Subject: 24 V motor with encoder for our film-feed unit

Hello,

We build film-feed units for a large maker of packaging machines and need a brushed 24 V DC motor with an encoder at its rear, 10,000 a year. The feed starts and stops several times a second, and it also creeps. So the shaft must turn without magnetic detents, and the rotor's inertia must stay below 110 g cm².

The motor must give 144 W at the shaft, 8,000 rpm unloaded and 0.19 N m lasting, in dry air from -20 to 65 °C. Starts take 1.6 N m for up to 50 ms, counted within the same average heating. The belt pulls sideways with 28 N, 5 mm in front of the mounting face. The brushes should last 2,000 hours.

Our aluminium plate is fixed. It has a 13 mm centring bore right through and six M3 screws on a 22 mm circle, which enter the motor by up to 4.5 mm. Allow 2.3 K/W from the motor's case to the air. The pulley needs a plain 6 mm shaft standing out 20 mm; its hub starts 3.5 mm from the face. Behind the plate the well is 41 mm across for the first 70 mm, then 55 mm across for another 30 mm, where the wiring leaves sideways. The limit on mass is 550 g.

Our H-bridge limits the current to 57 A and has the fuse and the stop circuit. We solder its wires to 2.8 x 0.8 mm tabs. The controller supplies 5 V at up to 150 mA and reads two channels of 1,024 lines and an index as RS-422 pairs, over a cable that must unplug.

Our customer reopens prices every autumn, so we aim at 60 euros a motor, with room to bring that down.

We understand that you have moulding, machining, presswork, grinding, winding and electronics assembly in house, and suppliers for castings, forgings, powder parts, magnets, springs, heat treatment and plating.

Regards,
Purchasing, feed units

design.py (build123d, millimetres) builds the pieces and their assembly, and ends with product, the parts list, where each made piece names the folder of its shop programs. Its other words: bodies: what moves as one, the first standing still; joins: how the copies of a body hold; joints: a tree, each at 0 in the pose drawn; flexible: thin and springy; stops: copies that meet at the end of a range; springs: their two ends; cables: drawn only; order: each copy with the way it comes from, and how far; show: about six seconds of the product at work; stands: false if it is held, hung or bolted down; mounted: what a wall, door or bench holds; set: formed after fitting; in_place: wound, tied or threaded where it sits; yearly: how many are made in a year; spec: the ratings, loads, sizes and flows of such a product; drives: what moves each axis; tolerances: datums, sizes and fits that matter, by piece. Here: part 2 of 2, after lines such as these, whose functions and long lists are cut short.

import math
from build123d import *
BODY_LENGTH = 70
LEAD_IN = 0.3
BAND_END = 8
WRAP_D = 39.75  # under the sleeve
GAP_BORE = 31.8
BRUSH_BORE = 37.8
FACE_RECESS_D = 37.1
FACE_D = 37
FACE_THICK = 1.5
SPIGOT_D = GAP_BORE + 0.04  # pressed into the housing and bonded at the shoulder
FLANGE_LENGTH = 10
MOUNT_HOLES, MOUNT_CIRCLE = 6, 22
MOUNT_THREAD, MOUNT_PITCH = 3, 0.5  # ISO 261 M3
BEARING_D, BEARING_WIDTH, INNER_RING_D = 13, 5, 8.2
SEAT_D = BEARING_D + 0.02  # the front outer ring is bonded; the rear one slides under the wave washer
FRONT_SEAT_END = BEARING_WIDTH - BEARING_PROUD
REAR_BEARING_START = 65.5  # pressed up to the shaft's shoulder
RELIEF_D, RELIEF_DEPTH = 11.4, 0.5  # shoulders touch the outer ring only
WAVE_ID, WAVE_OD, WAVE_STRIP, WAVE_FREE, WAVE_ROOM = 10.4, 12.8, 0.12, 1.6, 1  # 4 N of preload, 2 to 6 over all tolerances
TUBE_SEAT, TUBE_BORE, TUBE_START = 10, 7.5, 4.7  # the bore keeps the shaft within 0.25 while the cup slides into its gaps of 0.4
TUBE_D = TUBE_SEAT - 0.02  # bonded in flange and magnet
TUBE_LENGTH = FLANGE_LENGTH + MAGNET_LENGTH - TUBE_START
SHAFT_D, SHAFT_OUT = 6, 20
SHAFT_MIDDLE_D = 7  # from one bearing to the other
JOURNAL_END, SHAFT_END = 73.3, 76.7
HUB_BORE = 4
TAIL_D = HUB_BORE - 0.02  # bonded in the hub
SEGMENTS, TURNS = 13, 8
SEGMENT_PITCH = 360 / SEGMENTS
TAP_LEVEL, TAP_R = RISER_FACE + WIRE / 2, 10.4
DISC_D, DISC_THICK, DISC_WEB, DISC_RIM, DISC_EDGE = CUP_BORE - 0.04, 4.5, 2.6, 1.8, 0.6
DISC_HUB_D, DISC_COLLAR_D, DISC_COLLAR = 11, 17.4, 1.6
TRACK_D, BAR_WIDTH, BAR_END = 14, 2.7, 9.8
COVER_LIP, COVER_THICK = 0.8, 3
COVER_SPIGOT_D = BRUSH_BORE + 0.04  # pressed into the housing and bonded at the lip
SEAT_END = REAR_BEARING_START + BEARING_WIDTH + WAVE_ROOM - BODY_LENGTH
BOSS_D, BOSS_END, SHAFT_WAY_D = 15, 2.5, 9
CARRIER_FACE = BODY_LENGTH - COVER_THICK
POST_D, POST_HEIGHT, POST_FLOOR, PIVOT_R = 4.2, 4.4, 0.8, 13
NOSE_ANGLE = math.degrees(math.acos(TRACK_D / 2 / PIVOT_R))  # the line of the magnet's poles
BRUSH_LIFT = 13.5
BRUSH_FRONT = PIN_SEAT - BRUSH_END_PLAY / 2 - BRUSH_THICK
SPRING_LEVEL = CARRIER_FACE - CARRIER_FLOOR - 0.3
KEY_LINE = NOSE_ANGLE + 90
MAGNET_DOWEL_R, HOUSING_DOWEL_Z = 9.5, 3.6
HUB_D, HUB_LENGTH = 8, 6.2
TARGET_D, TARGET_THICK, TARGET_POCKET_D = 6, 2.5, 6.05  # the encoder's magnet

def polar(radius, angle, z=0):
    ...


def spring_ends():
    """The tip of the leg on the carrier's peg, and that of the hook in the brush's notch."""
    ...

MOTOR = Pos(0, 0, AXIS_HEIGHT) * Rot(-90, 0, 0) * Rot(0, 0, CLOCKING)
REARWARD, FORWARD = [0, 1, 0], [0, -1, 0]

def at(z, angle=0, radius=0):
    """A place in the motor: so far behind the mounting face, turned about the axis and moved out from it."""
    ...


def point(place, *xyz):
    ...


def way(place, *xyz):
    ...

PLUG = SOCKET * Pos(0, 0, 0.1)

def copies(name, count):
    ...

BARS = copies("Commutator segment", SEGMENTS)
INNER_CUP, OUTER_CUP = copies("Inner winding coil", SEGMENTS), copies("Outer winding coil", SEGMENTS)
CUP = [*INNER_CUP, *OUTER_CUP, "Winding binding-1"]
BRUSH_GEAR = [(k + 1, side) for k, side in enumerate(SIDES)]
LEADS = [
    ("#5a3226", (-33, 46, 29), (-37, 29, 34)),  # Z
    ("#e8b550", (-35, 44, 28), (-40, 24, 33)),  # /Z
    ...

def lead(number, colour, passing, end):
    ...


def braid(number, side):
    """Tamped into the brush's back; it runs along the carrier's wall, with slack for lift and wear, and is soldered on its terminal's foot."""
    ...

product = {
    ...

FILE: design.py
    "joins": [
        *[[end, "Housing-1", join] for end in ("Front flange-1", "Rear cover-1") for join in ("press", "glue")],
        ["Support tube-1", "Front flange-1", "glue"],
        ["Stator magnet-1", "Support tube-1", "glue"],
        ["Stator magnet-1", "Front flange-1", "glue"],
        ["Bearing outer ring-1", "Front flange-1", "glue"],
        ["Sleeve-1", "Housing-1", "glue"],
        *[[copy, "Front flange-1", "press"] for copy in copies("Timing dowel", 2)],
        *[[copy, "Shaft-1", "press"] for copy in copies("Bearing inner ring", 2)],  # a transition fit on js5, against the shoulders
        ["Shaft collar-1", "Shaft-1", "crimp"],
        ["Encoder hub-1", "Shaft-1", "glue"],
        *[["Rotor disc-1", copy, "overmould"] for copy in ("Shaft-1", *BARS)],
        *[[copy, "Rotor disc-1", "glue"] for copy in (*INNER_CUP, "Potting-1")],
        # 13 joints in tin-copper solder: one on each riser takes the loops of both wires, whose enamel melts off under the iron
        *[[cup[k], BARS[(k + end) % SEGMENTS], "solder"] for cup in (INNER_CUP, OUTER_CUP) for k in range(SEGMENTS) for end in (0, 1)],
        *[[inner, outer, "glue"] for inner, outer in zip(INNER_CUP, OUTER_CUP)],  # all bonding coats that touch fuse in the bake
        *[["Winding binding-1", copy, "glue"] for copy in OUTER_CUP],
        ["Brush carrier-1", "Rear cover-1", "stake"],
        *[[copy, "Brush carrier-1", "press"] for copy in copies("Pivot pin", 2)],
        *[[copy, "Brush carrier-1", "stake"] for copy in copies("Terminal", 2)],
        ["Encoder magnet-1", "Encoder hub-1", "glue"],
        ["Encoder socket-1", "Encoder board-1", "solder"],
        ["Encoder plug-1", "Encoder socket-1", "press"],  # held by its contacts and its own latch
        ["Label-1", "Encoder cap-1", "glue"],
    ],
    "joints": [
        {"name": "shaft", "type": "hinge", "on": "stator", "moves": "rotor", "at": point(at(0), 0, 0, 0), "axis": REARWARD},
        # The ranges are those of new brushes; 4 mm of wear lets each swing on by 21 degrees
        *[{"name": f"brush {k}", "type": "hinge", "on": "stator", "moves": f"brush {k}", "at": point(at(BRUSH_FRONT, side, PIVOT_R), 0, 0, 0),
           "axis": FORWARD, "range": [0, BRUSH_LIFT]} for k, side in BRUSH_GEAR],
    ],
    "stops": [
        *[{"joint": f"brush {k}", "at": 0, "between": [f"Brush-{k}", BARS[round((side + NOSE_ANGLE) / SEGMENT_PITCH)]]} for k, side in BRUSH_GEAR],
        *[{"joint": f"brush {k}", "at": BRUSH_LIFT, "between": [f"Brush-{k}", "Brush carrier-1"]} for k, _ in BRUSH_GEAR],
    ],
    "springs": [{"copy": f"Brush spring-{k}", "from": ["stator", point(at(SPRING_LEVEL, side, PIVOT_R), spring_ends()[0])],
                 "to": [f"brush {k}", point(at(SPRING_LEVEL, side, PIVOT_R), spring_ends()[1])]} for k, side in BRUSH_GEAR],
    # The lasting torque holds up to 65 C on a metal mount (2.3 K/W from the housing), where the winding reaches 150 of its 155 C.
    "drives": [{"joint": "shaft", "by": ["Stator magnet-1", "Inner winding coil-1"], "rated": 0.19, "peak": 1.6, "speed": 48000, "brake": False}],
    # Motor rail: 24 V, 7 A lasting (7.5 when hot) and 57 A at peak, from the machine's H-bridge, which has the current limit, the fuse and the stop circuit.
    #   Terminal 1 > braid > brush 1 > segment > both halves of the winding > segment > brush 2 > braid > terminal 2.
    # Encoder rail: 5 V, 100 mA, from the machine's controller by the red and black leads, through the plug to the board.
    #   Sensor > RS-422 line driver > six leads (A and B at 1024 lines, and index, each with its complement) > the controller's counter.
    "cables": [*[lead(k, *row) for k, row in enumerate(LEADS)], *[braid(k, side) for k, side in BRUSH_GEAR]],
    "order": [
        # Both flattened mats are rolled round an arbor, each lapping its own end; the cup is then bound, varnished, and baked in a sizing die
        {"group": "cup", "steps": [{"put": [copy], "in_place": "wound"} for copy in CUP]},
        {"group": "rotor", "steps": [
            {"put": ["Shaft-1"]},
            {"put": BARS, "from": REARWARD, "travel": 30},
            {"put": ["Rotor disc-1"], "from": REARWARD, "travel": 35},  # it is injected round the shaft and the segments
            {"put": ["@cup"], "from": REARWARD, "travel": 75},  # bonded in a fixture on the journals: its open end runs true within 0.1
            {"put": ["Potting-1"], "in_place": "poured"},  # then the rotor is balanced with dabs of epoxy, to ISO 21940 G2.5
            {"put": ["Bearing outer ring-2", "Bearing inner ring-2"], "from": REARWARD, "travel": 18}]},
        {"group": "magnet unit", "steps": [
            {"put": ["Front flange-1"]},
            {"put": ["Timing dowel-1"], "from": way(MOTOR, polar(1, KEY_LINE)), "travel": 8},
            {"put": ["Timing dowel-2"], "from": REARWARD, "travel": 8},
            {"put": ["Support tube-1"], "from": REARWARD, "travel": 10},
            {"put": ["Stator magnet-1"], "from": REARWARD, "travel": 45},  # magnetised once it is bonded, in a fixture that the first dowel clocks
            {"put": ["Bearing outer ring-1", "Bearing inner ring-1"], "from": FORWARD, "travel": 10}]},
        {"group": "brush gear", "steps": [
            {"put": ["Rear cover-1"]},
            {"put": ["Brush carrier-1"], "from": FORWARD, "travel": 12},
            {"put": copies("Terminal", 2), "from": REARWARD, "travel": 12},
            {"put": ["Wave washer-1"], "from": FORWARD, "travel": 20},  # a dab of grease keeps it there
            *[{"put": copies(name, 2), "from": FORWARD, "travel": 18} for name in ("Brush spring", "Brush washer", "Brush", "Pivot pin")]]},
        {"group": "board", "steps": [
            {"put": ["Encoder board-1"]},
            {"put": ["Encoder socket-1"], "from": FORWARD, "travel": 8}]},
        {"put": ["Housing-1"]},
        {"put": ["@magnet unit"], "from": FORWARD, "travel": 55},
        {"put": ["@rotor"], "from": REARWARD, "travel": 95},  # held by its rear bearing, and led by the tube and the front bearing
        {"put": ["Shaft collar-1"], "from": FORWARD, "travel": 25},
        {"put": ["@brush gear"], "from": REARWARD, "travel": 30},  # with the brushes pinned open
        {"put": ["Sleeve-1"], "in_place": "wound"},
        {"put": ["Encoder hub-1"], "from": REARWARD, "travel": 10},
        {"put": ["Encoder magnet-1"], "from": REARWARD, "travel": 6},
        {"put": ["Encoder base-1"], "from": REARWARD, "travel": 15},
        {"put": ["@board"], "from": REARWARD, "travel": 12},
        {"put": ["Encoder cap-1"], "from": REARWARD, "travel": 22},
        {"put": copies("Board screw, thread lock", 2), "from": REARWARD, "travel": 24},
        {"put": ["Encoder plug-1"], "from": way(PLUG, -1, 0, 0), "travel": 15},
        {"put": ["Label-1"], "from": way(MOTOR, 0, -1, 0), "travel": 15},
    ],
    "show": [{"move": {"shaft": 1080}, "seconds": 3}, {"move": {"shaft": 0}, "seconds": 3}],
    # From the front bearing to the rear seat five lengths of +-0.05 add up: the wave washer, the brushes' 0.6 of spare track and the encoder's gap bear that
    "tolerances": {
        "Shaft": {"general": "ISO 2768-fH", "datums": [[(SHAFT_D + SHAFT_MIDDLE_D) / 4, 0, FRONT_SEAT_END], [SHAFT_D / 2, 0, FRONT_SEAT_END / 2]], "features": [
            {"at": [SHAFT_D / 2, 0, FRONT_SEAT_END / 2], "size": "js5", "ra": 0.4},
            {"at": [SHAFT_D / 2, 0, REAR_BEARING_START + BEARING_WIDTH / 2], "size": "js5", "position": 0.01, "ra": 0.4},
            {"at": [TAIL_D / 2, 0, (JOURNAL_END + SHAFT_END) / 2], "size": "h6", "position": 0.02},
            {"at": [(SHAFT_D + SHAFT_MIDDLE_D) / 4, 0, REAR_BEARING_START], "place": 0.05},
            {"at": [TAIL_D / 2 + LEAD_IN, 0, JOURNAL_END], "place": 0.05}]},
        "Rotor disc": {"general": "ISO 2768-fH", "datums": [[DISC_HUB_D / 2 - 1, 0, -DISC_THICK], [SHAFT_MIDDLE_D / 2, 0, 0]], "features": [
            {"at": [DISC_D / 2, 0, -DISC_WEB], "size": "h8", "position": 0.03}]},
        "Commutator segment": {"general": "ISO 2768-fH", "datums": [[TAP_R, 0, 0]], "features": [
            {"at": [TRACK_D / 2, 0, BAR_END / 2], "size": "h9", "position": 0.02, "ra": 0.8}]},
        "Front flange": {"general": "ISO 2768-fH", "datums": [[FACE_D / 2 - 1, 0, FACE_THICK], [SPIGOT_D / 2, 0, FRONT_SEAT_END]], "features": [
            {"at": [SPIGOT_D / 2, 0, FRONT_SEAT_END], "size": "js6"},
            {"at": [FACE_D / 2, 0, FACE_THICK / 2], "size": "h9", "position": 0.02},
            {"at": [SEAT_D / 2, 0, FRONT_SEAT_END / 2], "size": "H7", "position": 0.02, "ra": 0.8},
            {"at": [TUBE_SEAT / 2, 0, FLANGE_LENGTH - 2], "size": "H7", "position": 0.02},
            {"at": [(SEAT_D + RELIEF_D) / 4, 0, FRONT_SEAT_END], "place": 0.05},
            {"at": [MAGNET_DOWEL_R, 0, FLANGE_LENGTH], "place": 0.02}]},
        "Support tube": {"general": "ISO 2768-fH", "datums": [[(TUBE_D + TUBE_BORE) / 4, 0, 0], [TUBE_D / 2, 0, TUBE_LENGTH / 2]], "features": [
            {"at": [TUBE_D / 2, 0, TUBE_LENGTH / 2], "size": "h6"}]},
        "Housing": {"general": "ISO 2768-fH", "datums": [[FACE_D / 2 - 1, 0, FACE_THICK], [GAP_BORE / 2, 0, BAND_END]], "features": [
            {"at": [GAP_BORE / 2, 0, BAND_END], "size": "JS6"},
            {"at": [FACE_RECESS_D / 2, 0, FACE_THICK / 2], "size": "H9", "position": 0.05},
            {"at": [BRUSH_BORE / 2, 0, CARRIER_FACE], "size": "JS6", "position": 0.03},
            {"at": [(BRUSH_BORE + WRAP_D) / 4, 0, BODY_LENGTH - COVER_LIP], "place": 0.05}]},
        "Rear cover": {"general": "ISO 2768-fH", "datums": [[(WRAP_D + COVER_SPIGOT_D) / 4, 0, -COVER_LIP], [COVER_SPIGOT_D / 2, 0, -2 * COVER_LIP]], "features": [
            {"at": [COVER_SPIGOT_D / 2, 0, -2 * COVER_LIP], "size": "js6"},
            {"at": [SEAT_D / 2, 0, -COVER_LIP], "size": "H7", "position": 0.02, "ra": 0.8},
            {"at": [BOSS_D / 2, 0, BOSS_END / 2], "size": "h9", "position": 0.05},
            {"at": [WAVE_ID / 2, 0, SEAT_END], "place": 0.05}]},
        "Encoder hub": {"general": "ISO 2768-fH", "datums": [[HUB_D / 2 - 1, 0, 0], [HUB_BORE / 2, 0, 2]], "features": [
            {"at": [HUB_BORE / 2, 0, 2], "size": "H7"},
            {"at": [TARGET_POCKET_D / 2, 0, HUB_LENGTH - 1], "size": "H9", "position": 0.03}]},
    },
    "stands": False,
    "mounted": ["Front flange-1"],
    "spec": {
        "grams": 475,
        "volts": 24, "watts": 144, "rpm": 8000, "celsius": [-20, 65],  # watts at the shaft, rpm unloaded
        "mates": [["Front flange-1", f"PCD {MOUNT_CIRCLE}"], ["Front flange-1", f"M{MOUNT_THREAD}"]],
        "loads": [{"joint": "shaft", "newton_metres": 0.19}, {"on": "Shaft-1", "newtons": 28, "way": [0, 0, -1], "at": point(at(-5), 0, 0, 0)}],
    },
}
